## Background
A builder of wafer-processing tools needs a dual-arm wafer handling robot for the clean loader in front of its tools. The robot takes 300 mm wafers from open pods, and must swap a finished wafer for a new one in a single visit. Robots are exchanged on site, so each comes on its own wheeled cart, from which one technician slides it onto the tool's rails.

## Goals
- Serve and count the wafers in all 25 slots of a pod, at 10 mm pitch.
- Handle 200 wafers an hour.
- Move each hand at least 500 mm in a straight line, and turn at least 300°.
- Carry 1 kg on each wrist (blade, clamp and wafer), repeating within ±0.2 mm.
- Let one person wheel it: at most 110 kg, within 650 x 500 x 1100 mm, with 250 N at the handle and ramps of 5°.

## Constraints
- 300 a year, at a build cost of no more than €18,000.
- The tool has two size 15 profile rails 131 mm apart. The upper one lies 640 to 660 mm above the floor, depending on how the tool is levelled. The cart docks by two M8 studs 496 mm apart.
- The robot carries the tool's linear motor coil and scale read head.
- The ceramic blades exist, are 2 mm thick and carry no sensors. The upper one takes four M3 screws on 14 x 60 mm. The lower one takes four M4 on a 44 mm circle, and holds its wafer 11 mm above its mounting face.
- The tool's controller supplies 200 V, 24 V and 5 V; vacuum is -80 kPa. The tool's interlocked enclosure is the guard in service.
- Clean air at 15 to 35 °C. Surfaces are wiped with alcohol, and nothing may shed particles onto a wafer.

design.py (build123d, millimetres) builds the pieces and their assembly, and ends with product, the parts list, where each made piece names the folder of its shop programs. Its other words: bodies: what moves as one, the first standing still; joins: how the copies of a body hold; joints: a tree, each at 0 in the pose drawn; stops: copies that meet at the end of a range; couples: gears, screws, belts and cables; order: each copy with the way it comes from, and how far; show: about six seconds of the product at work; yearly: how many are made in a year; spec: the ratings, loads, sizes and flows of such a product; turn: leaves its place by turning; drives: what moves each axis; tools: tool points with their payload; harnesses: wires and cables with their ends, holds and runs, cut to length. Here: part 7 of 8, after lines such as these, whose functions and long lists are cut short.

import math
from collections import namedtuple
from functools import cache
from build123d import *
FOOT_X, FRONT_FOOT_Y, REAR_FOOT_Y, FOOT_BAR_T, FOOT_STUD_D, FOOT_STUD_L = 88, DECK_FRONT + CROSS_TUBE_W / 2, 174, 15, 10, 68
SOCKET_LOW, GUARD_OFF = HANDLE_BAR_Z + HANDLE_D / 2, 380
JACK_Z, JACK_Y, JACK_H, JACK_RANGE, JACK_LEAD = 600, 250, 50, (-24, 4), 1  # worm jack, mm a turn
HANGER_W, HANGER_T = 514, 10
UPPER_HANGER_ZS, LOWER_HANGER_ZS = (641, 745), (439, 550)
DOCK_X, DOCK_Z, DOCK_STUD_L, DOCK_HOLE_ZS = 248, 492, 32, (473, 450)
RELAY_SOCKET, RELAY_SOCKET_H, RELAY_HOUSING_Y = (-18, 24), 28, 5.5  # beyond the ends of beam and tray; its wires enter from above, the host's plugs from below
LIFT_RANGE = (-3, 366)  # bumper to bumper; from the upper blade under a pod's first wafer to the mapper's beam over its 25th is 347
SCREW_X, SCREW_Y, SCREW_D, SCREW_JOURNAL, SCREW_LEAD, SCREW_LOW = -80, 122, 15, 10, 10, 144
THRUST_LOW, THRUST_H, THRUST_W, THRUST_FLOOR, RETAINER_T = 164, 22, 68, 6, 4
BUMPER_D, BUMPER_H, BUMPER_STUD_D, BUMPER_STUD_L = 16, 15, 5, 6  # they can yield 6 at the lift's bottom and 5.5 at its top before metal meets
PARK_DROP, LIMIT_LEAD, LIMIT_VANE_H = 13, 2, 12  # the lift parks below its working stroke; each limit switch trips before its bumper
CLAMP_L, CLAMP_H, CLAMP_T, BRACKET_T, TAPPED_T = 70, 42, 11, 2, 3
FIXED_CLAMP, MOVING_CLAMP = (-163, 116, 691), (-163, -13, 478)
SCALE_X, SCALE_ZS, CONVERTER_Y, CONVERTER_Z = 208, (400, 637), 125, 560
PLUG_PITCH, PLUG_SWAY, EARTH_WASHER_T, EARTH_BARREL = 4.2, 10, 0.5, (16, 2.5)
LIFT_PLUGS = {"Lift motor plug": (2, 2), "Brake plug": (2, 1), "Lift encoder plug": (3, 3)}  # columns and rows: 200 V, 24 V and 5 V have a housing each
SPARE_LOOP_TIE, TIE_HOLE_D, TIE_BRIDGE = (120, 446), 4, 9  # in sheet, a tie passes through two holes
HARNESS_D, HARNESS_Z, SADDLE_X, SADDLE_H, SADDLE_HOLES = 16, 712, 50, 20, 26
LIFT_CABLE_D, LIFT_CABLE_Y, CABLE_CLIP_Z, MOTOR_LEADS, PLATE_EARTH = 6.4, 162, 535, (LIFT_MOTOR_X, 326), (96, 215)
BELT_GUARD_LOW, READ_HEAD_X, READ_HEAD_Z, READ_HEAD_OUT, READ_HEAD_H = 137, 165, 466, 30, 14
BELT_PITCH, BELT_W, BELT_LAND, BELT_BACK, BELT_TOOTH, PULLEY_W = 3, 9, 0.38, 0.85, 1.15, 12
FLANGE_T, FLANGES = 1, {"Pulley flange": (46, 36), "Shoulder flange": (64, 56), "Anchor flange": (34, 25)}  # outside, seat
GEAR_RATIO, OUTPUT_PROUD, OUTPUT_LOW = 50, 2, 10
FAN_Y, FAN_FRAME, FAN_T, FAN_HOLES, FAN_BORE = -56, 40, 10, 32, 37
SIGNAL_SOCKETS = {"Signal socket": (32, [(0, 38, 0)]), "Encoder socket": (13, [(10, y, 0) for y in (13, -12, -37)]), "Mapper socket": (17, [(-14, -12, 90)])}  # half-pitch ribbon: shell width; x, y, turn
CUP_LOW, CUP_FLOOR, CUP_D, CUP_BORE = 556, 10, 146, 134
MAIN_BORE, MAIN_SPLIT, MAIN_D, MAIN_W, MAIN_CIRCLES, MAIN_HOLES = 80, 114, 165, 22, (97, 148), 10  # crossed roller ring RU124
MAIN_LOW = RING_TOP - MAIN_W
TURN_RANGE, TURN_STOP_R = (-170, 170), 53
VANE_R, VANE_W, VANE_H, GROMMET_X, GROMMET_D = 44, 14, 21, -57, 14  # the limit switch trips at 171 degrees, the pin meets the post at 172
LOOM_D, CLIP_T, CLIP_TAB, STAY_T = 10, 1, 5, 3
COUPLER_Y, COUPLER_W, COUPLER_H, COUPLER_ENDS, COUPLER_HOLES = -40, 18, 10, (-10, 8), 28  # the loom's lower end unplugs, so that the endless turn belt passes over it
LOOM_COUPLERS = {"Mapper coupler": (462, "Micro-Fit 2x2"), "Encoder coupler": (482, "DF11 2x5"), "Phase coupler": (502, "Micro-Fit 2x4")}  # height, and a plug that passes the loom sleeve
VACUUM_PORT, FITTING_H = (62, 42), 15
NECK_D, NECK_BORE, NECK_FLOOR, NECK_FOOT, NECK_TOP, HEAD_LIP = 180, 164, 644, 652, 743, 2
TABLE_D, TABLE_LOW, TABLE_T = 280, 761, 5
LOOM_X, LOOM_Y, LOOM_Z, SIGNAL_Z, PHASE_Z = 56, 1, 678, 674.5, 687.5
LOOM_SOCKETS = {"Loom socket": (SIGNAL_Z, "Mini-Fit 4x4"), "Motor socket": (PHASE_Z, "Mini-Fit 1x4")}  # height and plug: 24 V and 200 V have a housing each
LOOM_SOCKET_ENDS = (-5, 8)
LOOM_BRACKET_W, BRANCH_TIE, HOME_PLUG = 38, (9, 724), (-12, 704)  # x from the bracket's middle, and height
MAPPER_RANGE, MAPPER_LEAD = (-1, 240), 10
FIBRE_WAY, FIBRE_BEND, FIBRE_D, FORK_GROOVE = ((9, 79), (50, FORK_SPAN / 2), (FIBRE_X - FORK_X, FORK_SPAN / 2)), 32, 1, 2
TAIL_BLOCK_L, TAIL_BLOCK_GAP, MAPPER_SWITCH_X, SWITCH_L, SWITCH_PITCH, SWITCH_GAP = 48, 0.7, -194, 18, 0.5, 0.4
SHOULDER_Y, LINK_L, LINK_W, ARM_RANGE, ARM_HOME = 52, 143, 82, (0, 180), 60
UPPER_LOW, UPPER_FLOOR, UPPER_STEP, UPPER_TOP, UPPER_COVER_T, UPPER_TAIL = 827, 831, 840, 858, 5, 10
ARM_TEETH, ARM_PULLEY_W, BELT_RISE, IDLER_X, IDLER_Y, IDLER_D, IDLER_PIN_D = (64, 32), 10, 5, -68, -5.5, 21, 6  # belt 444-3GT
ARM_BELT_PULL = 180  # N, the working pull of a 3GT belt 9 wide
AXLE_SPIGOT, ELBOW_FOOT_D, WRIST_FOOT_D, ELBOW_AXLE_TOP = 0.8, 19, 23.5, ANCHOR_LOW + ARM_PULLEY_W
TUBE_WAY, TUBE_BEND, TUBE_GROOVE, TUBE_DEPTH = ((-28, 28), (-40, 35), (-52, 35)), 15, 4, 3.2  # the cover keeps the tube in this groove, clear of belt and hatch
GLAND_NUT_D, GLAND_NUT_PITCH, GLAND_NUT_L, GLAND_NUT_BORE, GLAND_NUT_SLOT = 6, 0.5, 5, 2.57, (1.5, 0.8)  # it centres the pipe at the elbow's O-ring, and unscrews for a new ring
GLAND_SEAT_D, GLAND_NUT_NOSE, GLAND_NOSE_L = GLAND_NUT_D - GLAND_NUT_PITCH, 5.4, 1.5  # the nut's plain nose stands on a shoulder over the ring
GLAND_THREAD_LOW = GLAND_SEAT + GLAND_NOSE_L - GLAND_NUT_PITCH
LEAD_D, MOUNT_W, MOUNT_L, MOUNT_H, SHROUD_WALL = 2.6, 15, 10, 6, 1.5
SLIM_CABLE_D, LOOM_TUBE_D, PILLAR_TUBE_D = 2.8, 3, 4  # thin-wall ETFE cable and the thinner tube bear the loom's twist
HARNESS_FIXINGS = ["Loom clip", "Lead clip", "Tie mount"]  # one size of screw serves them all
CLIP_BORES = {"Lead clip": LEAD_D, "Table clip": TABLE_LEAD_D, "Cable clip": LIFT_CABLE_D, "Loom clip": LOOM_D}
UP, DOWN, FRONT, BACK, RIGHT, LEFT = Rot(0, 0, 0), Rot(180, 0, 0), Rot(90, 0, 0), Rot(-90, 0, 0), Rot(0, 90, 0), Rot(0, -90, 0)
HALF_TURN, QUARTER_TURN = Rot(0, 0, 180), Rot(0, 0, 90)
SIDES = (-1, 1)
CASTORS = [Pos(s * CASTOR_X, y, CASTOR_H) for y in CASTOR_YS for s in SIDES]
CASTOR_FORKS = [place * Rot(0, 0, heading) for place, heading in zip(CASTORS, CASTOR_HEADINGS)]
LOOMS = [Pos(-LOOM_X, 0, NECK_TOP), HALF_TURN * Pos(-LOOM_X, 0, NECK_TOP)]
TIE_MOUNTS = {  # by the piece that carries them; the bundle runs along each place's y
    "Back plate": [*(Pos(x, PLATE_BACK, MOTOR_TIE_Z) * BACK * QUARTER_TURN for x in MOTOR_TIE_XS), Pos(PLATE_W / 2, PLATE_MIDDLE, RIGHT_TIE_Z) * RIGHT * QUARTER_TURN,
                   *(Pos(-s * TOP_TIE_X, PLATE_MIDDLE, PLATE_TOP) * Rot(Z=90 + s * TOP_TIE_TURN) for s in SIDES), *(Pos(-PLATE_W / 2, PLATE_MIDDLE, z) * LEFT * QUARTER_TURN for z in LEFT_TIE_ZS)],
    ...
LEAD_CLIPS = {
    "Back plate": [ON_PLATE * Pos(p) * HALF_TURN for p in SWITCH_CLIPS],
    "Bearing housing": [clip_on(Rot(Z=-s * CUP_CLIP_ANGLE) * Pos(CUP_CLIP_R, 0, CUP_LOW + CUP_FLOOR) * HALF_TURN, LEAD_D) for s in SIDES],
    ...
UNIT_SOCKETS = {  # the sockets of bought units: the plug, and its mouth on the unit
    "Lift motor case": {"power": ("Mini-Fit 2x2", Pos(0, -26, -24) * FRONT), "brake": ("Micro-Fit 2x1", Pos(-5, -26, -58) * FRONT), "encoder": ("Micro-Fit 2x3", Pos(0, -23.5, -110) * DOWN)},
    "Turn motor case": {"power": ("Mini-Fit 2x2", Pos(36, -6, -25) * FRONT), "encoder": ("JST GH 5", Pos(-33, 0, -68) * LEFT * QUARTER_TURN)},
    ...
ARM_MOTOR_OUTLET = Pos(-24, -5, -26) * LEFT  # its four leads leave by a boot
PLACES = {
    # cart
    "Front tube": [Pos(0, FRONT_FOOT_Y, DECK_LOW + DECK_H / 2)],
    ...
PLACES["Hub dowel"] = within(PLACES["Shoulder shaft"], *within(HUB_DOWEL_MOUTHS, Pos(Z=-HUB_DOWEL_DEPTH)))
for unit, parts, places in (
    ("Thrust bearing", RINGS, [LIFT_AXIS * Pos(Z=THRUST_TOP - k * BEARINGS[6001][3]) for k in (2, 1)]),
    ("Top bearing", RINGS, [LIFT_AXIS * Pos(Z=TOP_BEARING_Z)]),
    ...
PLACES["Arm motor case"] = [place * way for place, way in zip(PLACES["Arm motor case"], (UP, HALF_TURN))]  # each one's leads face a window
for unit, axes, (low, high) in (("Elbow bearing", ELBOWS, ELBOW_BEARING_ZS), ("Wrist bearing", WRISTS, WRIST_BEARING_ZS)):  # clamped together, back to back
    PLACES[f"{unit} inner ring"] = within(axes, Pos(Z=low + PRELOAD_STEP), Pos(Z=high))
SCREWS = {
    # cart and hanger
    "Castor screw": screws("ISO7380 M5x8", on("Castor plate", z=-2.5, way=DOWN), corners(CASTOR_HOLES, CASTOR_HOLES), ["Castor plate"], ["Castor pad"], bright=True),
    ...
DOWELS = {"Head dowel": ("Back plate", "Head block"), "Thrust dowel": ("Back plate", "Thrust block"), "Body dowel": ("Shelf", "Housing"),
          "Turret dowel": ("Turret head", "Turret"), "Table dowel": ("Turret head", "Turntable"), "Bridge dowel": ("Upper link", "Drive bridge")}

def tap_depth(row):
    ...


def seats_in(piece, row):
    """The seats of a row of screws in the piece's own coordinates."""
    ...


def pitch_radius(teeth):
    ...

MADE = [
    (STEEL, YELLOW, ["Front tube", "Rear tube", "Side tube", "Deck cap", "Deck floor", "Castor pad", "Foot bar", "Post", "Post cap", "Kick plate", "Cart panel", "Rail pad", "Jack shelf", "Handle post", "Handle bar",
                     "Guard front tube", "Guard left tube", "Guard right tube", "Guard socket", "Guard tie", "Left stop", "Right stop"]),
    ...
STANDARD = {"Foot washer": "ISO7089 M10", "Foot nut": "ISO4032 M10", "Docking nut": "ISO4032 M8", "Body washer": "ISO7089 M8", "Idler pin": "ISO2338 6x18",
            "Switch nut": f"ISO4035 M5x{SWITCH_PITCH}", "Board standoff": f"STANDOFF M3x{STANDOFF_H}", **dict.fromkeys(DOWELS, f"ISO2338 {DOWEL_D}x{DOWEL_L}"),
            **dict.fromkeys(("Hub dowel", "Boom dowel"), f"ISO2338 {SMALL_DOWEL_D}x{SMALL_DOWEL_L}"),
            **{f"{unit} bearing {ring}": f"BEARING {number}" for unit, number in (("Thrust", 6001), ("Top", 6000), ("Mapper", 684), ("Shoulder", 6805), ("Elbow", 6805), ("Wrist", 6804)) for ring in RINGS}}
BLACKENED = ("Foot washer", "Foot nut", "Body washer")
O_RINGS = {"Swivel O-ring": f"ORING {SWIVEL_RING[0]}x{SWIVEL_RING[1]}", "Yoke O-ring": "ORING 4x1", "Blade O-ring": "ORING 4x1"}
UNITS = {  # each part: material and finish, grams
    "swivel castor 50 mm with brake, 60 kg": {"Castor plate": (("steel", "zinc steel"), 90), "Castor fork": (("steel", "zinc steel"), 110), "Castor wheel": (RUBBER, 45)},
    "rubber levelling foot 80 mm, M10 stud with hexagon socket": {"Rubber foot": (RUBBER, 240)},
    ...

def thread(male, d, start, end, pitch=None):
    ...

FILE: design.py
OWN_THREADS = {
    "Rubber foot": [thread(True, FOOT_STUD_D, (0, 0, 0), (0, 0, FOOT_STUD_L))],
    "Long nut": [thread(False, 10, (0, 0, 0), (0, 0, 38))],
    "Jack spindle": [thread(True, 10, (0, 0, 0), (0, 0, 16))],
    "Docking stud": [thread(True, 8, (0, 0, 0), (0, 0, -DOCK_STUD_L))],
    "Ball screw": [thread(True, 12, (0, 0, PULLEY_W + FLANGE_T), (0, 0, THRUST_LOW - SCREW_LOW + 2), 1)],
    "Thrust nut": [thread(False, 12, (0, 0, 0), (0, 0, 5.4), 1)],
    "Bumper": [thread(True, BUMPER_STUD_D, (0, 0, 0), (0, 0, -BUMPER_STUD_L))],
    "Vacuum fitting": [thread(True, 5, (0, 0, 0), (0, 0, -3.5))],
    "Manifold fitting": [thread(True, 5, (0, 0, 0), (0, 0, -3.5))],
    "Vacuum switch": [thread(True, 5, (0, 0, 0), (0, 0, -3.5))],
    "Barb elbow": [thread(True, 6, (0, 0, 0), (0, 0, -4))],
    "Home switch": [thread(True, 5, (0, 0, SWITCH_L), (0, 0, 0), SWITCH_PITCH)],
    "Mapper nut": [thread(True, 10, (0, 0, 0), (0, 0, 8), 1)],
    "Sensor tip": [thread(True, 3, (0, 0, 0), (0, 0, -8))],
}


def copies(*names):
    """All the copies of these pieces; a name with a number stands for itself."""
    return [copy for name in names for copy in ([name] if name[-1].isdigit() or name[0] == "@" else [f"{name}-{k + 1}" for k in range(len(PLACES[name] if name in PLACES else SCREWS[name].seats))])]


def share(k, count, *names):
    """The k-th of `count` equal shares of each piece's copies."""
    return [copy for name in names for n in [len(copies(name)) // count] for copy in copies(name)[k * n:(k + 1) * n]]


def carried(piece, *carriers):
    """The tie mounts or lead clips that stand on these pieces."""
    owners = [carrier for carrier, places in {"Tie mount": TIE_MOUNTS, "Lead clip": LEAD_CLIPS}[piece].items() for _ in places]
    return [copy for copy, owner in zip(copies(piece), owners) if owner in carriers]


def screws_of(clips):
    shared = dict(zip(copies(*HARNESS_FIXINGS), copies("Loom clip screw")))
    return [shared.get(copy, copy.replace("-", " screw-")) for copy in clips]


def fixings(*carriers):
    """The tie mounts and lead clips on these pieces, with their screws."""
    clips = carried("Tie mount", *carriers) + carried("Lead clip", *carriers)
    return clips + screws_of(clips)


def seat_of(copy):
    name, _, number = copy.rpartition("-")
    return SCREWS[name].seats[int(number) - 1]


def gripped(row, seat):
    """The copy that a screw is driven into."""
    return min(((place.position - seat.position).length, f"{piece}-{k + 1}") for piece in row.into for k, place in enumerate(PLACES[piece]))[1]


def tapped_holes(piece):
    return [thread(False, row.d, (own * Pos(Z=row.sunk - row.grip)).position, (own * Pos(Z=-tap_depth(row))).position)
            for row in SCREWS.values() if piece in row.into for seat, own in zip(row.seats, seats_in(piece, row)) if gripped(row, seat) == f"{piece}-1"]


pieces = {name: {"folder": name.lower().replace(" ", "_"), "material": material, "finish": finish} for material, finish, names in MADE for name in names}
for name in ("Upper link", "Forearm"):
    pieces[name]["inside"] = "aluminium"
pieces["Lower hanger"]["threads"] = [thread(False, 8, (s * DOCK_X, DOCK_Z - LOWER_HANGER_ZS[0], 0), (s * DOCK_X, DOCK_Z - LOWER_HANGER_ZS[0], HANGER_T)) for s in SIDES]
pieces |= {name: {"bought": standard, "finish": "blackened steel" if name in BLACKENED else "stainless steel"} for name, standard in STANDARD.items()}
pieces |= {name: {"bought": standard, "material": "rubber FKM", "finish": "black rubber"} for name, standard in O_RINGS.items()}
pieces |= {name: {"bought": row.standard, "finish": "stainless steel" if row.bright else "blackened steel"} for name, row in SCREWS.items()}
pieces |= {name: {"bought": unit, "material": material, "finish": finish, "grams": grams, "threads": OWN_THREADS.get(name, []) + tapped_holes(name)}
           for unit, parts in UNITS.items() for name, ((material, finish), grams) in parts.items()}
pieces["Wave washer"]["flexible"] = True
pieces["Gland nut"]["threads"] = [thread(True, GLAND_NUT_D, (0, 0, GLAND_NUT_L), (0, 0, GLAND_NOSE_L), GLAND_NUT_PITCH)]
pieces["Elbow axle"]["threads"] = [thread(False, GLAND_NUT_D, (0, 0, ELBOW_AXLE_TOP - UPPER_FLOOR), (0, 0, GLAND_THREAD_LOW), GLAND_NUT_PITCH)]

ARMS = ("upper arm", "lower arm")  # by the blade that each carries
GUARD = ("Guard front tube", "Guard left tube", "Guard right tube", "Guard socket", "Guard tie", "Guard nut")
IN_EACH_LINK = ("Arm belt", "Tensioner", "Tensioner top", "Idler pin", "Idler hub", "Idler roller", "Tensioner screw", "Belt jack screw", "Swivel O-ring")
bodies = {
    "cart": ["Rear tube-1"],
    "guard": copies(*GUARD),
    "crank": copies("Jack worm", "Crank shaft", "Crank sleeve", "Crank bearing insert"),
    "base": copies("Jack spindle", "Jack lug", "Hanger block", "Hanger upright", "Upper hanger", "Lower hanger", "Traverse rail", "Traverse block", "Rail clamp", "Left stop", "Right stop", "Docking stud", "Docking nut",
                   "Upper beam", "Lower beam", "Back plate", "Traverse coil", "Cable tray", "Relay bracket", "Relay socket", "Rail riser", "Lift rail", "Head block", "Thrust block", "Thrust retainer",
                   "Thrust bearing outer ring", "Top bearing outer ring", "Lift belt", "Motor bracket", "Lift motor case", *copies("Bumper")[:3], "Lift sensor", "Screw cover", "Fixed cable bracket", "Cable clamp-1", "Cable clamp back-1",
                   "Patch bracket", "Patch spacer", "Coil socket", "Scale bracket", "Scale converter", "Scale plug", "Plug plate",
                   *fixings("Back plate", "Upper beam"), *carried("Tie mount", "Scale converter"),
                   "Bearing keeper", "Head dowel", "Thrust dowel", "Belt guard", "Read head bracket", "Read head", "Harness clamp", *copies("Cable clip")[:2], *copies("Cable clip screw")[:2], "Loom clip-1", "Loom clip screw-1",
                   "Earth washer-2", "Earth terminal-2", "Earth screw-2"),
    "lift screw": copies("Ball screw", "Thrust bearing inner ring", "Top bearing inner ring", "Thrust spacer", "Thrust nut", "Circlip", "Screw pulley", *share(0, 2, "Pulley flange", "Pulley key", "End washer")),
    "lift rotor": copies("Lift motor shaft", "Motor pulley", "Pulley key-2", "End washer-2"),
    "carriage": copies("Carriage", "Lift block", "Ball nut", "Nut bracket", "Stop lug", "Left gusset", "Right gusset", "Shelf", "Lift dog", "Moving cable bracket", "Cable clamp-2", "Cable clamp back-2",
                       "Housing", "Body washer", "Fan", "Signal panel", "Power panel", "Power socket", *SIGNAL_SOCKETS, "Bearing housing", "Main bearing outer ring", "Turn stop post", "Turn stop pivot", *copies("Bumper")[3:], "Turn gear case", "Turn motor case",
                       "Body dowel", "Vacuum fitting-1", "Vacuum fitting-2", "Board carrier", "Board standoff", "Relay board", "Earth washer-1", "Earth terminal-1", "Turn sensor", "Sensor grommet", "Turn belt", "Turn motor bracket", "Nut bar",
                       "Fixed loom stay", *LOOM_COUPLERS, "Loom clip-2", "Cable clip-3", "Cable clip screw-3", *fixings("Bearing housing", "Shelf")),
    "turn input": copies("Turn gear input", "Turn pulley", *share(1, 2, "Pulley flange")),
    "turn rotor": copies("Turn motor shaft", "Turn motor pulley"),
    "turret": copies("Turret", "Turn gear output", "Turn shaft", "Main bearing shim", "Turn stop pin", "Turn vane", "Loom sleeve", "Turning loom stay", "Loom clip-3", "Main bearing inner ring",
                     "Turret head", "Loom bracket", "Loom socket", "Turntable", "Fence", "Fence post", *fixings("Mapper tail block", "Turntable"),
                     "Sensor mast", "Mast cover", "Sensor head", "Sensor comb", "Sensor tip", "Target bracket", "Arm gear case", "Arm motor case", "Shoulder pillar", "Shoulder pulley", "Shoulder bearing outer ring",
                     "Mapper bed", "Mapper rail", "Mapper tail block", "Mapper bearing outer ring", "Mapper motor bracket", "Mapper motor case", "Mapper shield",
                     "Manifold", "Manifold fitting", "Vacuum fitting-3", "Grip valve", "Vacuum switch", "Table grommet", "Switch grommet", *copies("Fibre amplifier")[1:], "Home switch", "Switch nut",
                     "Pillar nipple", "Shaft seal", "Lantern ring", "Preload ring", "Wave washer", "Shoulder flange", "Table dowel", "Table clip", "Sensor head cover",
                     "Turret dowel", "Motor socket", "Arm stop pin", "Fibre trough", "Trough spacer", *share(1, 2, "Earth washer", "Earth terminal")),
    "mapper rotor": copies("Mapper screw", "Mapper bearing inner ring"),
    "mapper": copies("Mapper block", "Mapper slider", "Mapper nut", "Boom dowel", "Mapper boom", "Fibre post", "Mapper fork", "Fibre head", *share(0, 3, "Fibre amplifier", "Amplifier screw"), *fixings("Mapper boom")),
}
HANDS = (copies("Upper wrist flange", "Wrist nipple-1", "Blade O-ring-1", "Yoke plate", "Yoke duct strip", "Yoke O-ring", "Blade plate", "Top duct strip", "Seat duct strip"), copies("Lower wrist flange", "Wrist nipple-2", "Blade O-ring-2"))
for k, arm in enumerate(ARMS):
    bodies[f"{arm} rotor"] = share(k, 2, "Arm motor shaft", "Arm gear input")
    bodies[f"{arm} link"] = share(k, 4, *IN_EACH_LINK, "Seal bush") + share(
        k, 2, "Upper link", "Upper link cover", "Shoulder cap", "Hatch lid", "Arm gear output", "Shoulder shaft", "Shoulder spacer", "Shoulder sleeve", "Shoulder bearing inner ring",
        "Drive bridge", "Bridge dowel", "Hub dowel", "Barb elbow", "Elbow axle", "Gland nut", "Axle nipple", "Elbow housing", "Elbow bearing outer ring", "Anchor pulley", "Anchor flange")
    bodies[f"{arm} forearm"] = share(k + 2, 4, *IN_EACH_LINK, "Seal bush") + share(
        k, 2, "Forearm", "Forearm cover", "Forearm pipe", "Elbow shaft", "Elbow spacer", "Elbow bearing inner ring", "Wrist axle", "Wrist spacer", "Wrist cap", "Wrist bearing inner ring")
    bodies[f"{arm} hand"] = share(k, 2, "Wrist pulley", "Wrist bearing outer ring") + HANDS[k]
for k in range(len(CASTORS)):
    bodies[f"castor {k + 1}"], bodies[f"wheel {k + 1}"] = [f"Castor fork-{k + 1}"], [f"Castor wheel-{k + 1}"]
HANGING = {**dict.fromkeys(copies(*LIFT_PLUGS, "Harness plug", "Scale lead plug", "Switch coupler"), "base"), "Signal plug-1": "carriage"}  # these plugs dangle on their wires
bodies.update({copy.lower(): [copy] for copy in HANGING})
BODY_OF = {copy: body for body, members in bodies.items() for copy in members}
for name, row in SCREWS.items():
    for copy, seat in zip(copies(name), row.seats):
        if copy not in BODY_OF:
            bodies[BODY_OF.get(gripped(row, seat), "cart")].append(copy)

PLUS_X, MINUS_X, PLUS_Y, MINUS_Y, PLUS_Z, MINUS_Z = [1, 0, 0], [-1, 0, 0], [0, 1, 0], [0, -1, 0], [0, 0, 1], [0, 0, -1]


def axis_of(place, sign=1):
    return [round(sign * v, 6) + 0.0 for v in place.z_axis.direction]


def place_of(copy):
    name, _, number = copy.rpartition("-")
    return PLACES[name][int(number) - 1]


def joint(name, kind, fixed, moving, place, axis, **more):
    return {"name": name, "type": kind, "on": fixed, "moves": moving, "at": list(place.position), "axis": axis, **more}


joints = [
    joint("guard", "slide", "cart", "guard", PLACES["Guard socket"][0], PLUS_Z, range=[0, GUARD_OFF], loose=True),
    joint("jack", "slide", "cart", "base", PLACES["Jack spindle"][0], PLUS_Z, range=JACK_RANGE, holds_by=["Jack case-1", "Jack spindle-1"]),
    joint("jack crank", "hinge", "cart", "crank", PLACES["Jack worm"][0], PLUS_X),
    joint("lift", "slide", "base", "carriage", PLACES["Lift block"][0], PLUS_Z, range=LIFT_RANGE),
    joint("lift screw", "hinge", "base", "lift screw", PLACES["Thrust bearing inner ring"][1], PLUS_Z),
    joint("lift motor", "hinge", "base", "lift rotor", PLACES["Lift motor shaft"][0], PLUS_Z),
    joint("turn", "hinge", "carriage", "turret", Pos(Z=MAIN_LOW + MAIN_W / 2), PLUS_Z, range=TURN_RANGE, after={"lift": PARK_DROP, **dict.fromkeys(ARMS, ARM_HOME)}),
    joint("turn input", "hinge", "carriage", "turn input", PLACES["Turn gear input"][0], PLUS_Z),
    joint("turn motor", "hinge", "carriage", "turn rotor", PLACES["Turn motor shaft"][0], PLUS_Z),
    joint("mapper", "slide", "turret", "mapper", PLACES["Mapper block"][0], PLUS_X, range=MAPPER_RANGE),
    joint("mapper screw", "hinge", "turret", "mapper rotor", PLACES["Mapper screw"][0], PLUS_X),
]
couples = [
    {"follows": "jack crank", "drive": "jack", "ratio": -360 / JACK_LEAD, "between": ["Jack worm-1", "Jack spindle-1"], "unit": True},
    {"follows": "lift screw", "drive": "lift", "ratio": -360 / SCREW_LEAD, "between": ["Ball screw-1", "Ball nut-1"], "unit": True},
    {"follows": "lift motor", "drive": "lift screw", "between": ["Motor pulley-1", "Screw pulley-1"], "belt": "Lift belt-1"},
    {"follows": "turn input", "drive": "turn", "ratio": -GEAR_RATIO, "between": ["Turn gear input-1", "Turn gear output-1"], "unit": True},
    {"follows": "turn motor", "drive": "turn input", "between": ["Turn motor pulley-1", "Turn pulley-1"], "belt": "Turn belt-1"},
    {"follows": "mapper screw", "drive": "mapper", "ratio": -360 / MAPPER_LEAD, "between": ["Mapper screw-1", "Mapper nut-1"], "unit": True},
]
# Lift: 0.48 N m, geared 2.2 to a lead of 10 at 85%. Turn and arms: within their reducers' ratings. The peaks are the drives' torque limits.
# An arm's limit is its belt's working pull on the shoulder pulley, so a blocked hand stalls the drive before a tooth jumps; a full-speed move with 1 kg takes about 4 N m
ARM_TORQUE_LIMIT = round(ARM_BELT_PULL * pitch_radius(ARM_TEETH[0]) / 1000, 1)
drives = [
    {"joint": "lift", "by": ["Lift motor case-1", "Lift motor shaft-1"], "rated": 560, "peak": 1100, "speed": 300, "brake": True},
    {"joint": "turn", "by": ["Turn motor case-1", "Turn motor shaft-1"], "rated": 22, "peak": 56, "speed": 340, "brake": False},
    {"joint": "mapper", "by": ["Mapper motor case-1", "Mapper screw-1"], "rated": 20, "peak": 30, "speed": 250, "brake": False},
]
for k, arm in enumerate(ARMS):
    outward, n = (PLUS_Z, MINUS_Z)[k], k + 1
    joints += [
        joint(arm, "hinge", "turret", f"{arm} link", PLACES["Shoulder bearing inner ring"][2 * k + 1], outward, range=ARM_RANGE),
        joint(f"{arm} elbow", "hinge", f"{arm} link", f"{arm} forearm", PLACES["Elbow bearing inner ring"][2 * k + 1], outward),
        joint(f"{arm} wrist", "hinge", f"{arm} forearm", f"{arm} hand", PLACES["Wrist bearing inner ring"][2 * k + 1], outward),
        joint(f"{arm} motor", "hinge", "turret", f"{arm} rotor", PLACES["Arm motor shaft"][k], outward),
    ]
    couples += [  # each belt runs round a pulley that is fast to the link before, so the next link turns backward
        {"follows": f"{arm} motor", "drive": arm, "ratio": -GEAR_RATIO, "between": [f"Arm gear input-{n}", f"Arm gear output-{n}"], "unit": True},
        {"follows": f"{arm} elbow", "drive": arm, "ratio": -ARM_TEETH[0] / ARM_TEETH[1], "between": [f"Elbow shaft-{n}", f"Shoulder pulley-{n}"], "belt": f"Arm belt-{n}"},
        {"follows": f"{arm} wrist", "drive": f"{arm} elbow", "ratio": -ARM_TEETH[1] / ARM_TEETH[0], "between": [f"Wrist pulley-{n}", f"Anchor pulley-{n}"], "belt": f"Arm belt-{n + 2}"},
    ]
    drives.append({"joint": arm, "by": [f"Arm motor case-{n}", f"Arm motor shaft-{n}"], "rated": 5.4, "peak": ARM_TORQUE_LIMIT, "speed": 320, "brake": False})
for k, (fork, wheel) in enumerate(zip(CASTOR_FORKS, PLACES["Castor wheel"]), 1):
    joints += [joint(f"castor {k}", "hinge", "cart", f"castor {k}", fork * Pos(Z=-10), PLUS_Z), joint(f"wheel {k}", "hinge", f"castor {k}", f"wheel {k}", wheel, axis_of(wheel))]
joints += [joint(copy.lower(), "ball", body, copy.lower(), place_of(copy), axis_of(place_of(copy)), range=[-PLUG_SWAY, PLUG_SWAY], slack=True) for copy, body in HANGING.items()]


def joined(kind, these, those):
    """Joins each of `these` copies to its share of `those`."""
    a, b = copies(these), copies(*those)
    return [[copy, b[k * len(b) // len(a)], kind] for k, copy in enumerate(a)]


joins = [join for these, *those in (  # MIG fillets
    ("Side tube", "Front tube"), ("Side tube", "Rear tube"), ("Side tube", "Deck floor"), ("Deck floor", "Front tube"), ("Deck floor", "Rear tube"),
    ("Deck cap", "Front tube", "Rear tube", "Front tube", "Rear tube"), ("Castor pad", "Front tube", "Rear tube"), ("Foot bar", "Front tube", "Deck floor"),
    ("Post", "Rear tube"), ("Post", "Kick plate"), ("Kick plate", "Rear tube"), ("Post", "Cart panel"), ("Rail pad", "Post"), ("Post", "Jack shelf"), ("Post cap", "Post"), ("Handle post", "Post cap"), ("Handle post", "Handle bar"),
    ("Guard left tube", "Guard front tube"), ("Guard right tube", "Guard front tube"), ("Guard socket", "Guard left tube", "Guard right tube"), ("Guard socket", "Guard tie"), ("Guard nut", "Guard socket"),
) for join in joined("weld", these, those)]
joins += [join for these, *those in (
    ("Turn stop pin", "Turn shaft"), ("Turn stop pivot", "Bearing housing"), ("Arm stop pin", "Shoulder pillar"), ("Fibre post", "Mapper boom"), ("Idler pin", "Tensioner top"), ("Top bearing inner ring", "Ball screw"),
    ("Mapper bearing inner ring", "Mapper screw"), ("Elbow bearing outer ring", "Elbow housing"), ("Wrist bearing outer ring", "Wrist pulley"),
    ("Shaft seal", "Shoulder pillar"), ("Lantern ring", "Shoulder pillar"), ("Shoulder flange", "Shoulder pulley"), ("Anchor flange", "Anchor pulley"),
    ("Seal bush", "Elbow axle", "Wrist axle"), ("Blade O-ring", "Blade plate", "Lower wrist flange"),
    ("Pulley flange", "Screw pulley", "Turn pulley"), ("Board standoff", "Board carrier"), ("Hub dowel", "Shoulder shaft"), ("Boom dowel", "Mapper slider"),
    *((dowel, pressed) for dowel, (pressed, _) in DOWELS.items()),
) for join in joined("press", these, those)]
joins += [join for these, *those in (  # anaerobic sealant, which also closes the plugs' threads
    ("Pillar nipple", "Shoulder pillar"), ("Axle nipple", "Elbow axle"), ("Wrist nipple", "Upper wrist flange", "Lower wrist flange"), ("Forearm pipe", "Wrist axle"),
) for join in joined("glue", these, those)]
joins += joined("glue", "Mapper bearing outer ring", ["Mapper tail block"])  # retaining compound
joins += joined("crimp", "Rivet nut", ["Post-1"])
joins += [*joined("glue", "Yoke duct strip", ["Yoke plate"]), *joined("glue", "Top duct strip", ["Blade plate"]), *joined("glue", "Seat duct strip", ["Blade plate"])]  # epoxy


# ---------------------------------------------------------------- wiring
# Every supply comes from the host's controller, whose drives and fuses limit it. Pins, currents and wire sizes
#   200 V, U V W PE   turn motor 1.6 A: power socket 3-6, AWG20. Arm motors 0.9 A: 7-10 and 11-14, AWG22, then 3 x 0.2. Housing's earth: 15. Pins 1 and 2 are spare
#                     lift motor 0.9 A: its loose plug, 4 x 0.34 screened. Traverse coil 3 A: coil socket, 4 x 0.75, and its thermal protector, 2 x 0.25
#   24 V              lift brake 0.3 A and three lift switches 0.02 A: loose plugs, 0.2 mm2. Mapper stepper 0.7 A: mapper socket, 0.14 mm2
#                     relay board 0.4 A: relay socket, moving cable 16 x 0.14, signal socket, J1. Its 0.75 A fuse feeds, in 0.08 mm2 or more, the fan 0.05 A (J3),
#                     two turn switches (J4, J5) and the turret (J2): two valves, two vacuum switches, three home switches, three fibre amplifiers, 0.3 A in all
#   5 V               four encoders 0.1 A: three encoder sockets and a loose plug. Scale converter and read head 0.3 A: a loose plug. Data runs in screened pairs


def spot(place):
    return [round(v, 2) + 0.0 for v in place.position]


def end_on(copy, by, own, **more):
    """An end at a place of a copy's own: the plug or the wires leave along its z, and the pins run along its x."""
    place = place_of(copy) * own
    return {"on": copy, "by": by, "at": spot(place), "out": axis_of(place), "row": axis_of(place * RIGHT), **more}


def housing(copy, by, own, **more):
    """The back of a connector that is a piece."""
    return end_on(copy, by, own, drawn=copy, **more)


def plugged(copy, socket, **more):
    return end_on(copy, *UNIT_SOCKETS[copy.rpartition("-")[0]][socket], **more)


def header(ref, **more):
    return {"board": "Relay board-1", "ref": ref, **more}


def earth_ring(n):
    return housing(f"Earth terminal-{n}", "ring M4", Pos(EARTH_BARREL[0], 0, EARTH_BARREL[1]) * RIGHT * HALF_TURN, on=f"Earth washer-{n}")


def breakout(point, way, **more):
    return {"at": list(point), "along": [round(v, 3) for v in Vector(way).normalized()], **more}


def stripped(point, way, body="base"):
    """Where a jacket ends, under a shrink sleeve."""
    return breakout(point, way, by="strip", body=body)


def along_y(place):
    return {"at": spot(place), "along": axis_of(place * BACK)}


def clipped(copy, aside=(0, 0)):
    r = CLIP_BORES[copy.rpartition("-")[0]] / 2 + CLIP_T
    return {"by": copy, **along_y(place_of(copy) * Pos(aside[0] - CLIP_TAB - r, 0, aside[1] + r))}


def lead_clips(*carriers):
    return [clipped(copy) for copy in carried("Lead clip", *carriers)]


def tied(carrier, k, d, aside=0, **more):
    """A tie round a bundle of this diameter and the k-th mount on a piece."""
    copy = carried("Tie mount", carrier)[k]
    return {"tie": copy, **along_y(place_of(copy) * Pos(aside, 0, MOUNT_H + d / 2)), **more}


def on_bracket(x, z, d, side):
    """The middle of what lies against a loom bracket's back or face."""
    return Pos(x, LOOM_Y - TAPPED_T / 2 + side * (TAPPED_T + d) / 2, z - NECK_TOP)


def tied_to_bracket(n, d, side, rise=0):
    return {"tie": f"Loom bracket-{n}", "at": spot(LOOMS[n - 1] * on_bracket(*BRANCH_TIE, d, side) * Pos(Z=rise)), "along": PLUS_X}


def run(*via, **more):
    """Ends and holds by name, the free length from each to the next, and the points that the fitter leads it by."""
    return {"via": [list(v) if isinstance(v, tuple) else v for v in via], **more}


def seen_from(place, points):
    return [spot(place * Pos(p)) for p in points]


Core = namedtuple("Core", "net colour amps")


def wires(size, lines, start, end, start_pin=1, end_pin=1):
    """A wire for each line, on pins in turn."""
    return [[net, f"{start}.{start_pin + k}", f"{end}.{end_pin + k}", f"{size} {colour}", amps] for k, (net, colour, amps) in enumerate(lines)]


def fed(size, lines, unit, splices, plug, pin):
    """A valve or sensor takes its supply from two splices, and its own line from a pin of the plug."""
    return [wire for k, (line, start, start_pin) in enumerate(zip(lines, (splices, plug, splices), (1, pin, 2)), 1) for wire in wires(size, [line], start, unit, start_pin, k)]


def cable(kind, d, lines, start, end, start_pin=1, end_pin=1):
    return {"kind": kind, "d": d, "from": start, "to": end, "cores": [[net, str(start_pin + k), str(end_pin + k), colour, amps] for k, (net, colour, amps) in enumerate(lines)]}


def ready_made(kind, d, start, end):
    return {"kind": kind, "d": d, "from": start, "to": end}


def phases(axis, amps):
    return [Core(f"{axis}_{phase}", colour, amps) for phase, colour in zip("UVW", ("red", "orange", "brown"))] + [EARTH]


def pair(net, colours):
    return [Core(net + pole, colour, SIGNAL) for pole, colour in zip(("_P", "_N"), colours)]


def five_volts(unit, amps):
    return [Core(f"{unit}_5V", "red", amps), Core(f"{unit}_0V", "black", amps)]


def screen(unit):
    return [Core(f"{unit}_SCREEN", "screen", 0)]


def encoder(axis):
    """A serial encoder's supply, and its data pair in a screen."""
    return five_volts(axis, 0.1) + pair(f"{axis}_DATA", ("blue", "white")) + screen(axis)


def sensor(net, amps=0.02, supply=("+24V", "GND")):
    return [Core(supply[0], "brown", amps), Core(net, "black", SIGNAL), Core(supply[1], "blue", amps)]


SIGNAL, EARTH = 0.01, Core("PE", "green-yellow", 0)
FINE, THIN, PHASE, BOND = "AWG28 PTFE flex", "AWG26 PTFE flex", "AWG22 PTFE flex 600 V", "AWG20 PTFE flex 600 V"
SWITCH_LEAD, SIGNAL_CABLE, FIBRE = ("3x0.08 cable", LEAD_D), ("8x0.08 cable", 3.2), ("black high-flex plastic fibre", FIBRE_D)
MOTOR_CABLE, ENCODER_CABLE, STEPPER_CABLE, TURRET_CABLE = ((kind, SLIM_CABLE_D) for kind in ("3x0.2 robot cable 600 V", "2x2x0.05 screened robot cable", "4x0.14 robot cable", "6x0.08 robot cable"))
LOOM_TUBE, PILLAR_TUBE, ARM_TUBE = ("black PU hose 3x2", LOOM_TUBE_D), ("black PU hose 4x2.5", PILLAR_TUBE_D), ("black PU hose 3.2x2", TUBE_DEPTH)
LIFT_PHASES, TURN_PHASES, ARM_PHASES = phases("LIFT", 0.9), phases("TURN", 1.6), [phases(f"ARM{n}", 0.9) for n in (1, 2)]
ARM_ENCODERS = [encoder(f"ARM{n}") for n in (1, 2)]
BRAKE = [Core("BRAKE_24V", "red", 0.3), Core("BRAKE_0V", "black", 0.3)]
LIFT_SWITCHES = [sensor(net, supply=(f"{net}_24V", f"{net}_0V")) for net in ("LIFT_LOW", "LIFT_HOME", "LIFT_HIGH")]
READ_HEAD = five_volts("HEAD", 0.1) + pair("SIN", ("blue", "white")) + pair("COS", ("yellow", "green")) + pair("REF", ("violet", "grey"))
SCALE = five_volts("SCALE", 0.3) + pair("SCALE_A", ("blue", "white")) + pair("SCALE_B", ("orange", "brown")) + pair("SCALE_Z", ("violet", "grey")) + screen("SCALE")
STEPPER = [Core(f"STEP_{end}", colour, 0.7) for end, colour in (("A1", "black"), ("A2", "green"), ("B1", "red"), ("B2", "blue"))]

VALVES = [[Core("+24V", "red", 0.04), Core(f"VALVE{n}", "black", 0.04)] for n in (1, 2)]
TURRET_SENSORS = ["HOLD1", "HOLD2", "MAP", "WAFER1", "WAFER2", "ARM1_HOME", "ARM2_HOME", "MAPPER_HOME"]
BEAMS = TURRET_SENSORS[2:5]
AMPLIFIERS = [Core("+24V", "red", 0.12), Core("GND", "blue", 0.12), *(Core(net, "orange", SIGNAL) for net in BEAMS)]
CONTROL = [Core(net, "white", amps) for net, amps in (("24V_IN", 0.4), ("GND", 0.2), *((net, SIGNAL) for net in ("GRIP1", "GRIP2", "STOP_A", "STOP_B", "TURN_HOME")), ("GND", 0.2))]
REPORTS = [Core(net, "white", SIGNAL) for net in TURRET_SENSORS]
TURRET_HEADER = [Core("+24V", "red", 0.3), Core("GND", "blue", 0.2), *(valve[1] for valve in VALVES), *REPORTS]
LEFT_SOCKET = AMPLIFIERS + sensor("MAPPER_HOME", SIGNAL)  # from pin 5, after the stepper
RIGHT_SOCKET = [Core("+24V", "red", 0.12), Core("GND", "blue", 0.04), *TURRET_HEADER[2:6]]
ARM_HOMES = [sensor(f"ARM{n}_HOME", SIGNAL) for n in (1, 2)]

LOOSE_PLUGS = {"motor": ("Lift motor plug-1", "2x2", LIFT_PHASES), "brake": ("Brake plug-1", "2x1", BRAKE), "encoder": ("Lift encoder plug-1", "3x3", encoder("LIFT")), "scale": ("Scale lead plug-1", "4x4", SCALE),
               **{f"switch {n}": (f"Harness plug-{n}", "2x3", lines) for n, lines in enumerate(LIFT_SWITCHES, 1)}}
plate_harness = {
    "name": "Plate harness", "after": "Switch coupler-1",
    "ends": {
        "motor": plugged("Lift motor case-1", "power"), "brake": plugged("Lift motor case-1", "brake"), "encoder": plugged("Lift motor case-1", "encoder"), "plate": earth_ring(2),
        "scale": housing("Scale plug-1", "D-sub 9", Pos(0, -50, 6) * FRONT, on="Scale converter-1"), "coupler": housing("Switch coupler-1", "JST PHD 2x5", DOWN),
        "motor tail": stripped((42, 197, 210), (0, 0.3, 1)), "coupler tail": stripped((222, 140, 352), (0.15, 0, 1)),
        **{f"{name} plug": housing(copy, f"Mini-Fit {ways}", DOWN) for name, (copy, ways, _) in LOOSE_PLUGS.items()},
        "motor strip": stripped((-292, 160, 378), (-0.1, 0.3, -1)), "brake strip": stripped((-259, 139, 464), (-0.15, -0.1, -1)),
        "encoder strip": stripped((-273, 144, 420), (0, 0, -1)), "scale strip": stripped((-281, 136, 418), (-0.1, -0.1, -1)),
        "switch 1 strip": stripped((-228, 101, 175), (0.5, -0.7, -0.5)), "switch 2 strip": stripped((-224, 96, 164), (0.6, -0.6, -0.5)), "switch 3 strip": stripped((-214, 82, 145), (0.65, -0.6, -0.45)),
    },
    "holds": {
        "motor clip": clipped("Loom clip-1"), "motor tie": tied("Back plate", 0, LOOM_D), "edge tie": tied("Back plate", 1, LOOM_D),
        "low right": tied("Scale converter", 0, HARNESS_D), "high right": tied("Scale converter", 1, HARNESS_D), "top right": tied("Back plate", 3, HARNESS_D), "top left": tied("Back plate", 4, HARNESS_D),
        "beam left": tied("Upper beam", 0, HARNESS_D, after="Beam bolt-1"), "beam right": tied("Upper beam", 1, HARNESS_D, after="Beam bolt-1"),
        "high left": tied("Back plate", 5, HARNESS_D), "mid left": tied("Back plate", 6, LOOM_D), "low left": tied("Back plate", 7, LOOM_D),
        **{f"clamp {n}": {"by": f"Harness clamp-{n}", "at": spot(place * Pos(Z=HARNESS_D / 2)), "along": PLUS_X} for n, place in enumerate(PLACES["Harness clamp"], 1)},
        "spare loop": {"tie": "Scale bracket-1", "at": [SCALE_X + 3, *SPARE_LOOP_TIE], "along": PLUS_Z},
        "join": breakout((240, 123, 470), (0.1, -0.45, 0.9)), "fan": breakout((-246, 147, 516), (-0.6, 0, -0.8)), "foot": breakout((-234, 138, 222), (-0.2, -0.3, -0.9)),
    },
    "runs": [
        run("motor", 28, "motor tail"), run("plate", 75, (60, 172, 203), (46, 192, 198), "motor tail"), run("motor tail", 128, (42, 196, 250), "motor clip"),
        run("brake", 124, (32, 192, 244), (33, 178, 285), "motor clip"), run("encoder", 41, "motor clip"),
        run("motor clip", 126, (58, 164, 382), "motor tie", 74, "edge tie", 103, (226, 152, 424), "join", 49, "low right", cover="ties"),
        run("scale", 57, "spare loop", 222, (213, 113, 416), (220, 86, 400), (229, 59, 418), (235, 63, 452), (239, 94, 484), "low right"),
        run("coupler", 55, (211, 140, 346), (216, 140, 339), "coupler tail"), run("coupler tail", 123, (232, 138, 415), "join", cover="ties"),
        run("low right", 88, "high right", 89, "beam right", 95, (194, 137, 716), "top right", 108, (108, 169, 729), "clamp 2", 101, "clamp 1", 108, (-108, 169, 729), "top left",
            95, (-194, 137, 716), "beam left", 98, "high left", 78, (-224, 148, 548), "fan", cover="ties"),
        run("fan", 150, (-276, 150, 465), (-287, 154, 410), "motor strip", 37, "motor plug"), run("fan", 56, "brake strip", 22, "brake plug"),
        run("fan", 104, (-270, 145, 470), "encoder strip", 23, "encoder plug"), run("fan", 109, (-273, 141, 470), "scale strip", 26, "scale plug"),
        run("high left", 147, (-217, 148, 520), (-213, 147, 472), "mid left", cover="sleeve"), run("mid left", 110, "low left", 112, (-219, 148, 272), "foot", cover="ties"),
        run("foot", 65, "switch 1 strip", 33, "switch 1 plug"), run("foot", 78, "switch 2 strip", 30, "switch 2 plug"), run("foot", 106, (-238, 116, 178), "switch 3 strip", 28, "switch 3 plug"),
    ],
    "wires": [
        *wires(PHASE, LIFT_PHASES, "motor tail", "motor"), *wires(BOND, [EARTH], "motor tail", "plate", 4),
        *(wire for k, lines in enumerate(LIFT_SWITCHES) for wire in wires("AWG24", lines, "coupler tail", "coupler", 3 * k + 1, 3 * k + 1)),
        *(wire for name, (_, _, lines) in LOOSE_PLUGS.items() for wire in wires({"motor": PHASE, "encoder": "AWG26", "scale": "AWG26"}.get(name, "AWG24"), lines, f"{name} strip", f"{name} plug")),
    ],
    "cables": [
        cable("4x0.34 screened cable 600 V", 5.7, LIFT_PHASES, "motor strip", "motor tail"), cable("2x0.2 cable", 4.2, BRAKE, "brake strip", "brake"),
        cable("2x2x0.14 screened cable", 4.5, encoder("LIFT"), "encoder strip", "encoder"), cable("4x2x0.14 screened cable grey", 5.2, SCALE, "scale strip", "scale"),
        *(cable("3x0.2 cable", 5, lines, f"switch {k + 1} strip", "coupler tail", 1, 3 * k + 1) for k, lines in enumerate(LIFT_SWITCHES)),
    ],
}
lift_switch_leads = {
    "name": "Lift switch leads", "after": "Switch coupler-1",
    "ends": {"plug": plugged("Switch coupler-1", "switches", mates="Plate harness.coupler"), **{f"switch {n}": end_on(f"Lift sensor-{n}", "lead", Pos(6.5, 0, 3) * RIGHT * QUARTER_TURN) for n in (1, 2, 3)}},
    "holds": {**{f"clip {n}": hold for n, hold in enumerate(lead_clips("Back plate"), 1)}, "edge": tied("Back plate", 2, 5.4), "sag": breakout((162, 141, 318), PLUS_X)},
    "runs": [
        run("switch 1", 44, (137, 142, 201), "clip 1", 66, "clip 2", 37, "sag"), run("switch 2", 80, (146, 140, 268), (148, 141, 300), "sag"),
        run("switch 3", 33, (130, 142, 565), "clip 6", 86, "clip 5", 89, "clip 4", 20, "clip 3", 53, (140, 142, 326), "sag"),
        run("sag", 78, (190, 140, 322), (206, 144, 338), "edge", 90, (212, 160, 398), (213, 151, 416), "plug", cover="ties"),
    ],
    "cables": [cable(*SWITCH_LEAD, lines, f"switch {k + 1}", "plug", 1, 3 * k + 1) for k, lines in enumerate(LIFT_SWITCHES)],
}
read_head_lead = {
    "name": "Read head lead", "after": "Scale bracket screw-1",
    "ends": {"head": end_on("Read head-1", "lead", Pos(18, -2, READ_HEAD_H / 2) * RIGHT), "converter": plugged("Scale converter-1", "read head")},
    "runs": [run("head", 85, (203, 180, 473), (217, 165, 472), (220, 147, 482), "converter")],
    "cables": [cable("4x2x0.08 screened cable", 3.8, READ_HEAD, "head", "converter")],
}
coil_leads = {
    "name": "Coil leads", "after": "Coil socket-1",
    "ends": {"coil": end_on("Traverse coil-1", "lead", Pos(-180, 16, 22) * LEFT), "socket": housing("Coil socket-1", "M17 7", Pos(Z=50))},
    "runs": [run("coil", 160, (-215, 177, 580), (-242, 162, 597), (-250, 135, 620), (-249, 110, 618), "socket", cover="ties")],
    "cables": [cable("4x0.75 cable 600 V", 6.4, phases("TRAVERSE", 3), "coil", "socket"), cable("2x0.25 cable", 4.2, [Core("HOT_A", "white", SIGNAL), Core("HOT_B", "brown", SIGNAL)], "coil", "socket", 5, 5)],
}
moving_cable = {  # hangs in a U of radius 60 between its two clamps, with 65 to spare at the top of the lift
    "name": "Moving cable", "after": "Signal plug-1",
    "ends": {**{name: housing("Relay socket-1", "DF11 2x6", Pos(0, s * RELAY_HOUSING_Y, RELAY_SOCKET_H), keyed="one frame") for name, s in zip(("control", "reports"), SIDES)},
             "strip": stripped(Vector(clipped("Cable clip-1")["at"]) - (0, 0, 15), PLUS_Z), "plug": housing("Signal plug-1", "D-sub 36", DOWN)},
    "holds": {"lower beam": clipped("Cable clip-1"), "beam end": tied("Upper beam", 0, LIFT_CABLE_D, -10.5), "upper beam": clipped("Cable clip-2"),
              "fixed": {"by": "Cable clamp-1", "at": list(FIXED_CLAMP), "along": PLUS_Z}, "moving": {"by": "Cable clamp-2", "at": list(MOVING_CLAMP), "along": PLUS_Z}},
    "runs": [run("reports", 42, "strip"), run("control", 35, "strip", 15, "lower beam", 148, (-205, 162, 575), (-216, 152, 622), "beam end", 132, (-212, 149, 702), (-194, 165, 714), (-168, 181, 706), "upper beam",
                 210, (-100, 183, 699), (-88, 182, 722), (-102, 177, 745), (-130, 160, 752), (-152, 133, 745), "fixed",
                 510, (-163, 120, 560), (-163, 120, 440), (-163, 55, 372), (-163, -8, 420), "moving", 228, (-154, -24, 520), (-130, -48, 520), (-114, -58, 480), (-107, -54, 432), "plug")],
    "wires": wires("AWG26", CONTROL, "strip", "control") + wires("AWG26", REPORTS, "strip", "reports", 9),
    "cables": [cable("16x0.14 robot cable", LIFT_CABLE_D, CONTROL + REPORTS, "strip", "plug")],
}


# The body is wired on the bench, through its open foot, with 200 V in sleeves of its own; the board is plugged in front of the hand hole
def solder_cups(copy):
    return end_on(copy, "solder", Pos(Z=-9) * DOWN, pitch=1.27)


def coupler_back(name):
    return housing(f"{name}-1", LOOM_COUPLERS[name][1], Pos(Z=COUPLER_ENDS[0]) * DOWN, fitted_in_place=True, after=f"{name}-1")


def coupler_plug(name, mates):
    return end_on(f"{name}-1", LOOM_COUPLERS[name][1], Pos(Z=COUPLER_ENDS[1]), mates=f"{mates}.coupler")


power_harness = {
    "name": "Power harness", "after": "Power socket-1",
    "ends": {"socket": housing("Power socket-1", "M23 16", Pos(Z=-14) * DOWN), "motor": plugged("Turn motor case-1", "power"), "coupler": coupler_back("Phase coupler"), "housing": earth_ring(1)},
    "holds": {"fork": breakout((44, -45, 521), (-0.6, 0.4, -1))},
    "runs": [run("socket", 23, "fork"), run("fork", 96, (38, -22, 500), (36, 20, 490), "motor", cover="sleeve"),
             run("fork", 130, (24, -56, 499), (-8, -65, 497), (-26, -62, 499), (-33, -51, 501), (-27, -41, 502), "coupler", cover="sleeve"), run("fork", 80, (36, -56, 495), (30, -76, 480), "housing")],
    "wires": [*wires(BOND, TURN_PHASES, "socket", "motor", 3), *wires(PHASE, ARM_PHASES[1], "socket", "coupler", 7, 5), *wires(PHASE, ARM_PHASES[0], "socket", "coupler", 11), *wires(BOND, [EARTH], "socket", "housing", 15)],
}
turn_encoder_lead = {
    "name": "Turn encoder lead", "after": "Encoder socket-1",
    "ends": {"socket": solder_cups("Encoder socket-1"), "encoder": plugged("Turn motor case-1", "encoder")},
    "holds": {"wall": clipped("Cable clip-3")},
    "runs": [run("socket", 148, (-46, -48, 532), (-58, -32, 512), (-78, -22, 490), "wall", 95, (-76, 28, 472), (-58, 48, 452), "encoder", cover="spiral")],
    "cables": [cable("2x2x0.14 screened cable", 4, encoder("TURN"), "socket", "encoder")],
}
arm_encoder_leads = {
    "name": "Arm encoder leads", "after": "Encoder socket-3",
    "ends": {"arm 1": solder_cups("Encoder socket-2"), "arm 2": solder_cups("Encoder socket-3"), "coupler": coupler_back("Encoder coupler")},
    "runs": [run("arm 1", 60, "coupler"), run("arm 2", 48, "coupler")],
    "cables": [cable(*ENCODER_CABLE, lines, f"arm {k + 1}", "coupler", 1, 5 * k + 1) for k, lines in enumerate(ARM_ENCODERS)],
}
stepper_lead = {
    "name": "Stepper lead", "after": "Mapper socket-1",
    "ends": {"socket": solder_cups("Mapper socket-1"), "coupler": coupler_back("Mapper coupler")},
    "runs": [run("socket", 90, (-58, -43, 500), (-48, -40, 470), "coupler", cover="sleeve")],
    "wires": wires(THIN, STEPPER, "socket", "coupler"),
}
signal_harness = {
    "name": "Signal harness", "after": "Signal socket-1",
    "ends": {"socket": solder_cups("Signal socket-1"), "strip": stripped((-54, -57, 549), (0.7, 0, -1), "carriage"), "board": header("J1")},
    "holds": {"front": tied("Bearing housing", 1, 6, 3.2), "right": tied("Bearing housing", 2, 6, 3.2)},
    "runs": [run("socket", 20, "strip", 63, (-36, -58, 540), "front", 52, (29, -51, 547), "right", 110, (52, -8, 534), (46, 10, 515), (52, 26, 506), (66, 28, 514), "board")],
    "wires": wires("AWG28", CONTROL + REPORTS, "strip", "socket"),
    "cables": [cable(*SIGNAL_CABLE, lines, "strip", "board", pin, pin) for lines, pin in ((CONTROL, 1), (REPORTS, 9))],
}
turn_switch_leads = [{
    "name": f"Turn switch lead {n}", "after": "Sensor grommet-1",
    "ends": {"switch": end_on(f"Turn sensor-{n}", "lead", Pos(6.5 * s, 0, 3) * Rot(Y=90 * s) * QUARTER_TURN), "board": header(ref, keyed=f"{colour} housing")},
    "holds": {"clip": lead_clips("Bearing housing")[n - 1], **{name: tied("Bearing housing", k, LEAD_D, aside) for k, name in enumerate(("left", "front", "right"))}},
    "runs": [run("switch", 30, "clip", 128, (-35, 52 * s, 571), (-50, 36 * s, 575), (GROMMET_X, 12 * s, 576), (GROMMET_X, 2 * s, CUP_LOW + CUP_FLOOR / 2), (-56, -10, 546),
                 "left", 58, (-23, -50, 548), "front", 49, (27, -47, 548), "right", 105, *slack, "board")],
    "cables": [cable(*SWITCH_LEAD, sensor(net), "switch", "board")],
} for n, s, net, ref, colour, aside, slack in ((1, 1, "TURN_HOME", "J4", "white", -1.4, [(54, -20, 536), (58, -18, 512), (66, -12, 512), (66, -8, 536)]),
                                               (2, -1, "LIMIT", "J5", "red", -4.1, [(52, -14, 540), (57, -4, 515), (65, 6, 515), (66, 8, 537)]))]
fan_lead = {
    "name": "Fan lead", "after": "Fan screw-1",
    "ends": {"fan": end_on("Fan-1", "lead", Pos(FAN_FRAME / 2, 6, 6) * RIGHT * QUARTER_TURN), "board": header("J3")},
    "holds": {"shelf": tied("Shelf", 1, 1.8)},
    "runs": [run("fan", 25, "shelf", 120, (68, -42, 445), (66, -34, 465), (54, -36, 485), (62, -29, 502), "board", cover="twisted")],
    "wires": wires("AWG26", [Core("+24V", "red", 0.05), Core("GND", "black", 0.05)], "fan", "board"),
}


# The loom through the turn: seven slim robot cables, two earth wires and the vacuum tube lie loose in a braid, which fills two fifths of the sleeve
def from_the_splices(lines, end, first_pin):
    """The board's twelve lines are shared out in the turret."""
    nets = [line.net for line in TURRET_HEADER]
    return [wire for k, line in enumerate(lines) for wire in wires(FINE, [line], "splices", end, nets.index(line.net) + 1, first_pin + k)]


def socket_back(copy, **more):
    return housing(copy, LOOM_SOCKETS[copy.rpartition("-")[0]][1], Pos(Z=LOOM_SOCKET_ENDS[0]) * DOWN, **more)


def socket_plug(copy, **more):
    return end_on(copy, LOOM_SOCKETS[copy.rpartition("-")[0]][1], Pos(Z=LOOM_SOCKET_ENDS[1]), **more)


def home_plug(n, way, **more):
    """One half of the plug pair of an arm's home switch, which latches in a window of the loom bracket."""
    return end_on(f"Loom bracket-{n}", "JST SM 3", on_bracket(*HOME_PLUG, 0, 0) * way * QUARTER_TURN, **more)


def push_in(copy):
    return end_on(copy, "fitting", Pos(Z=FITTING_H))


loom = {
    "name": "Loom", "after": "Loom clip screw-2",
    "ends": {
        "phases": coupler_plug("Phase coupler", "Power harness"), "encoders": coupler_plug("Encoder coupler", "Arm encoder leads"), "stepper": coupler_plug("Mapper coupler", "Stepper lead"),
        "board": header("J2"), "splices": breakout((-22, -4, 731), MINUS_X, by="splice", body="turret"), "vacuum": push_in("Vacuum fitting-2"),
        "left": socket_back("Loom socket-1"), "right": socket_plug("Loom socket-2", mates="Grip harness.socket"), "manifold": push_in("Vacuum fitting-3"),
        **{f"motor {n}": socket_plug(f"Motor socket-{n}", mates=f"Arm motor leads {n}.socket") for n in (1, 2)},
        **{f"encoder {n}": plugged(f"Arm motor case-{n}", "encoder", keyed="numbered sleeves") for n in (1, 2)},
        **{f"home {n}": home_plug(n, BACK, mates=f"Arm home lead {n}.plug") for n in (1, 2)},
        "earth splice": breakout((-31, 18, 714), (-0.3, 0.4, -1), by="splice", body="turret"), "turret": earth_ring(3), "head": earth_ring(4),
    },
    "holds": {
        "fixed": clipped("Loom clip-2"), "turning": clipped("Loom clip-3"), "shelf": tied("Shelf", 0, 5.4), "couplers": breakout((35, -22, 456), (0.1, -0.3, 1)),
        "left tie": tied_to_bracket(1, 4.4, -1), "right tie": tied_to_bracket(2, 5.4, 1, -1.5), "signal tie": tied_to_bracket(2, 3, 1, 3),
    },
    "runs": [
        run("fixed", 255, "turning", cover="braid"),
        run("fixed", 68, (16, -10, 438), "couplers"), run("couplers", 70, (34, -36, 492), "phases"), run("couplers", 53, (28, -35, 478), "encoders"), run("couplers", 40, (30, -32, 466), "stepper"),
        run("fixed", 60, (24, 2, 440), "shelf", 120, (70, 10, 446), (64, 20, 468), (50, 10, 482), (62, 0, 489), "board"),
        run("fixed", 125, (18, 9, 440), (36, 16, 455), (44, 24, 470), (58, 38, 466), "vacuum"),
        run("turning", 35, "splices", 27, "left tie", 98, (-64, -14, 716), (-66, -28, 690), (-58, -22, 675), "left"),
        run("turning", 120, (-10, -8, 733), (-27, -22, 722), (-27, -40, 695), "encoder 1"), run("turning", 125, (14, 1, 733), (30, 18, 723), (27, 40, 695), "encoder 2"),
        run("splices", 92, (-32, 4, 733), (-42, 16, 731), (-62, 26, 716), "home 1", cover="twisted"), run("signal tie", 64, (62, -12, 724), (68, -24, 712), "home 2", cover="twisted"),
        run("turning", 55, (-12, 3, 729), "earth splice", 50, (-42, 31, 694), "motor 1"), run("earth splice", 80, (-30, 34, 665), "turret"), run("earth splice", 31, (-28, 22, 730), "head"),
        run("turning", 61, (14, -2, 731), "right tie"), run("right tie", 70, (60, -14, 720), (58, -30, 698), "motor 2"), run("splices", 74, (10, -8, 737), "signal tie", 98, (64, -12, 720), (65, -30, 700), (60, -36, 682), "right"),
        run("right tie", 115, (62, -14, 720), (52, -30, 692), (43, -27, 662), "manifold"),
    ],
    "wires": [
        *wires(PHASE, [EARTH], "phases", "earth splice", 4), *wires(PHASE, [EARTH], "phases", "motor 2", 8, 4),
        *wires(PHASE, [EARTH], "earth splice", "motor 1", 1, 4), *wires(BOND, [EARTH], "earth splice", "turret"), *wires(BOND, [EARTH], "earth splice", "head"),
        *from_the_splices(LEFT_SOCKET, "left", 5), *from_the_splices(RIGHT_SOCKET, "right", 1), *(wire for n, lines in enumerate(ARM_HOMES, 1) for wire in from_the_splices(lines, f"home {n}", 1)),
    ],
    "cables": [
        *(cable(*MOTOR_CABLE, lines[:3], "phases", f"motor {k + 1}", 4 * k + 1) for k, lines in enumerate(ARM_PHASES)),
        *(cable(*ENCODER_CABLE, lines, "encoders", f"encoder {k + 1}", 5 * k + 1) for k, lines in enumerate(ARM_ENCODERS)), cable(*STEPPER_CABLE, STEPPER, "stepper", "left"),
        *(cable(*TURRET_CABLE, TURRET_HEADER[k:k + 6], "board", "splices", k + 1, k + 1) for k in (0, 6)), ready_made(*LOOM_TUBE, "vacuum", "manifold"),
    ],
}


def switch_tail(n):
    return end_on(f"Home switch-{n}", "lead", Pos(Z=SWITCH_L + 1))


def through_grommet(n):
    return seen_from(PLACES["Switch grommet"][n - 1], [(0, 0, TABLE_T), (0, 0, NECK_TOP - TABLE_LOW)])


arm_motor_leads = [{
    "name": f"Arm motor leads {n}", "after": "Arm motor screw-1",
    "ends": {"motor": end_on(f"Arm motor case-{n}", "lead", ARM_MOTOR_OUTLET), "socket": socket_back(f"Motor socket-{n}")},
    "runs": [run("motor", 75, (s * 45, s * 50, 695), (s * 55, s * 25, 689), "socket")],
    "wires": wires(PHASE, lines, "motor", "socket"),
} for n, s, lines in zip((1, 2), SIDES, ARM_PHASES)]
arm_home_leads = [{
    "name": f"Arm home lead {n}", "after": "Switch nut-3",
    "ends": {"switch": switch_tail(n), "plug": home_plug(n, FRONT, mates=f"Loom.home {n}", fitted_in_place=True)},
    "runs": [run("switch", 105, *through_grommet(n), (56 * s, 32 * s, 724), (66 * s, 26 * s, 706), "plug")],
    "cables": [cable(*SWITCH_LEAD, lines, "switch", "plug")],
} for n, s, lines in zip((1, 2), SIDES, ARM_HOMES)]
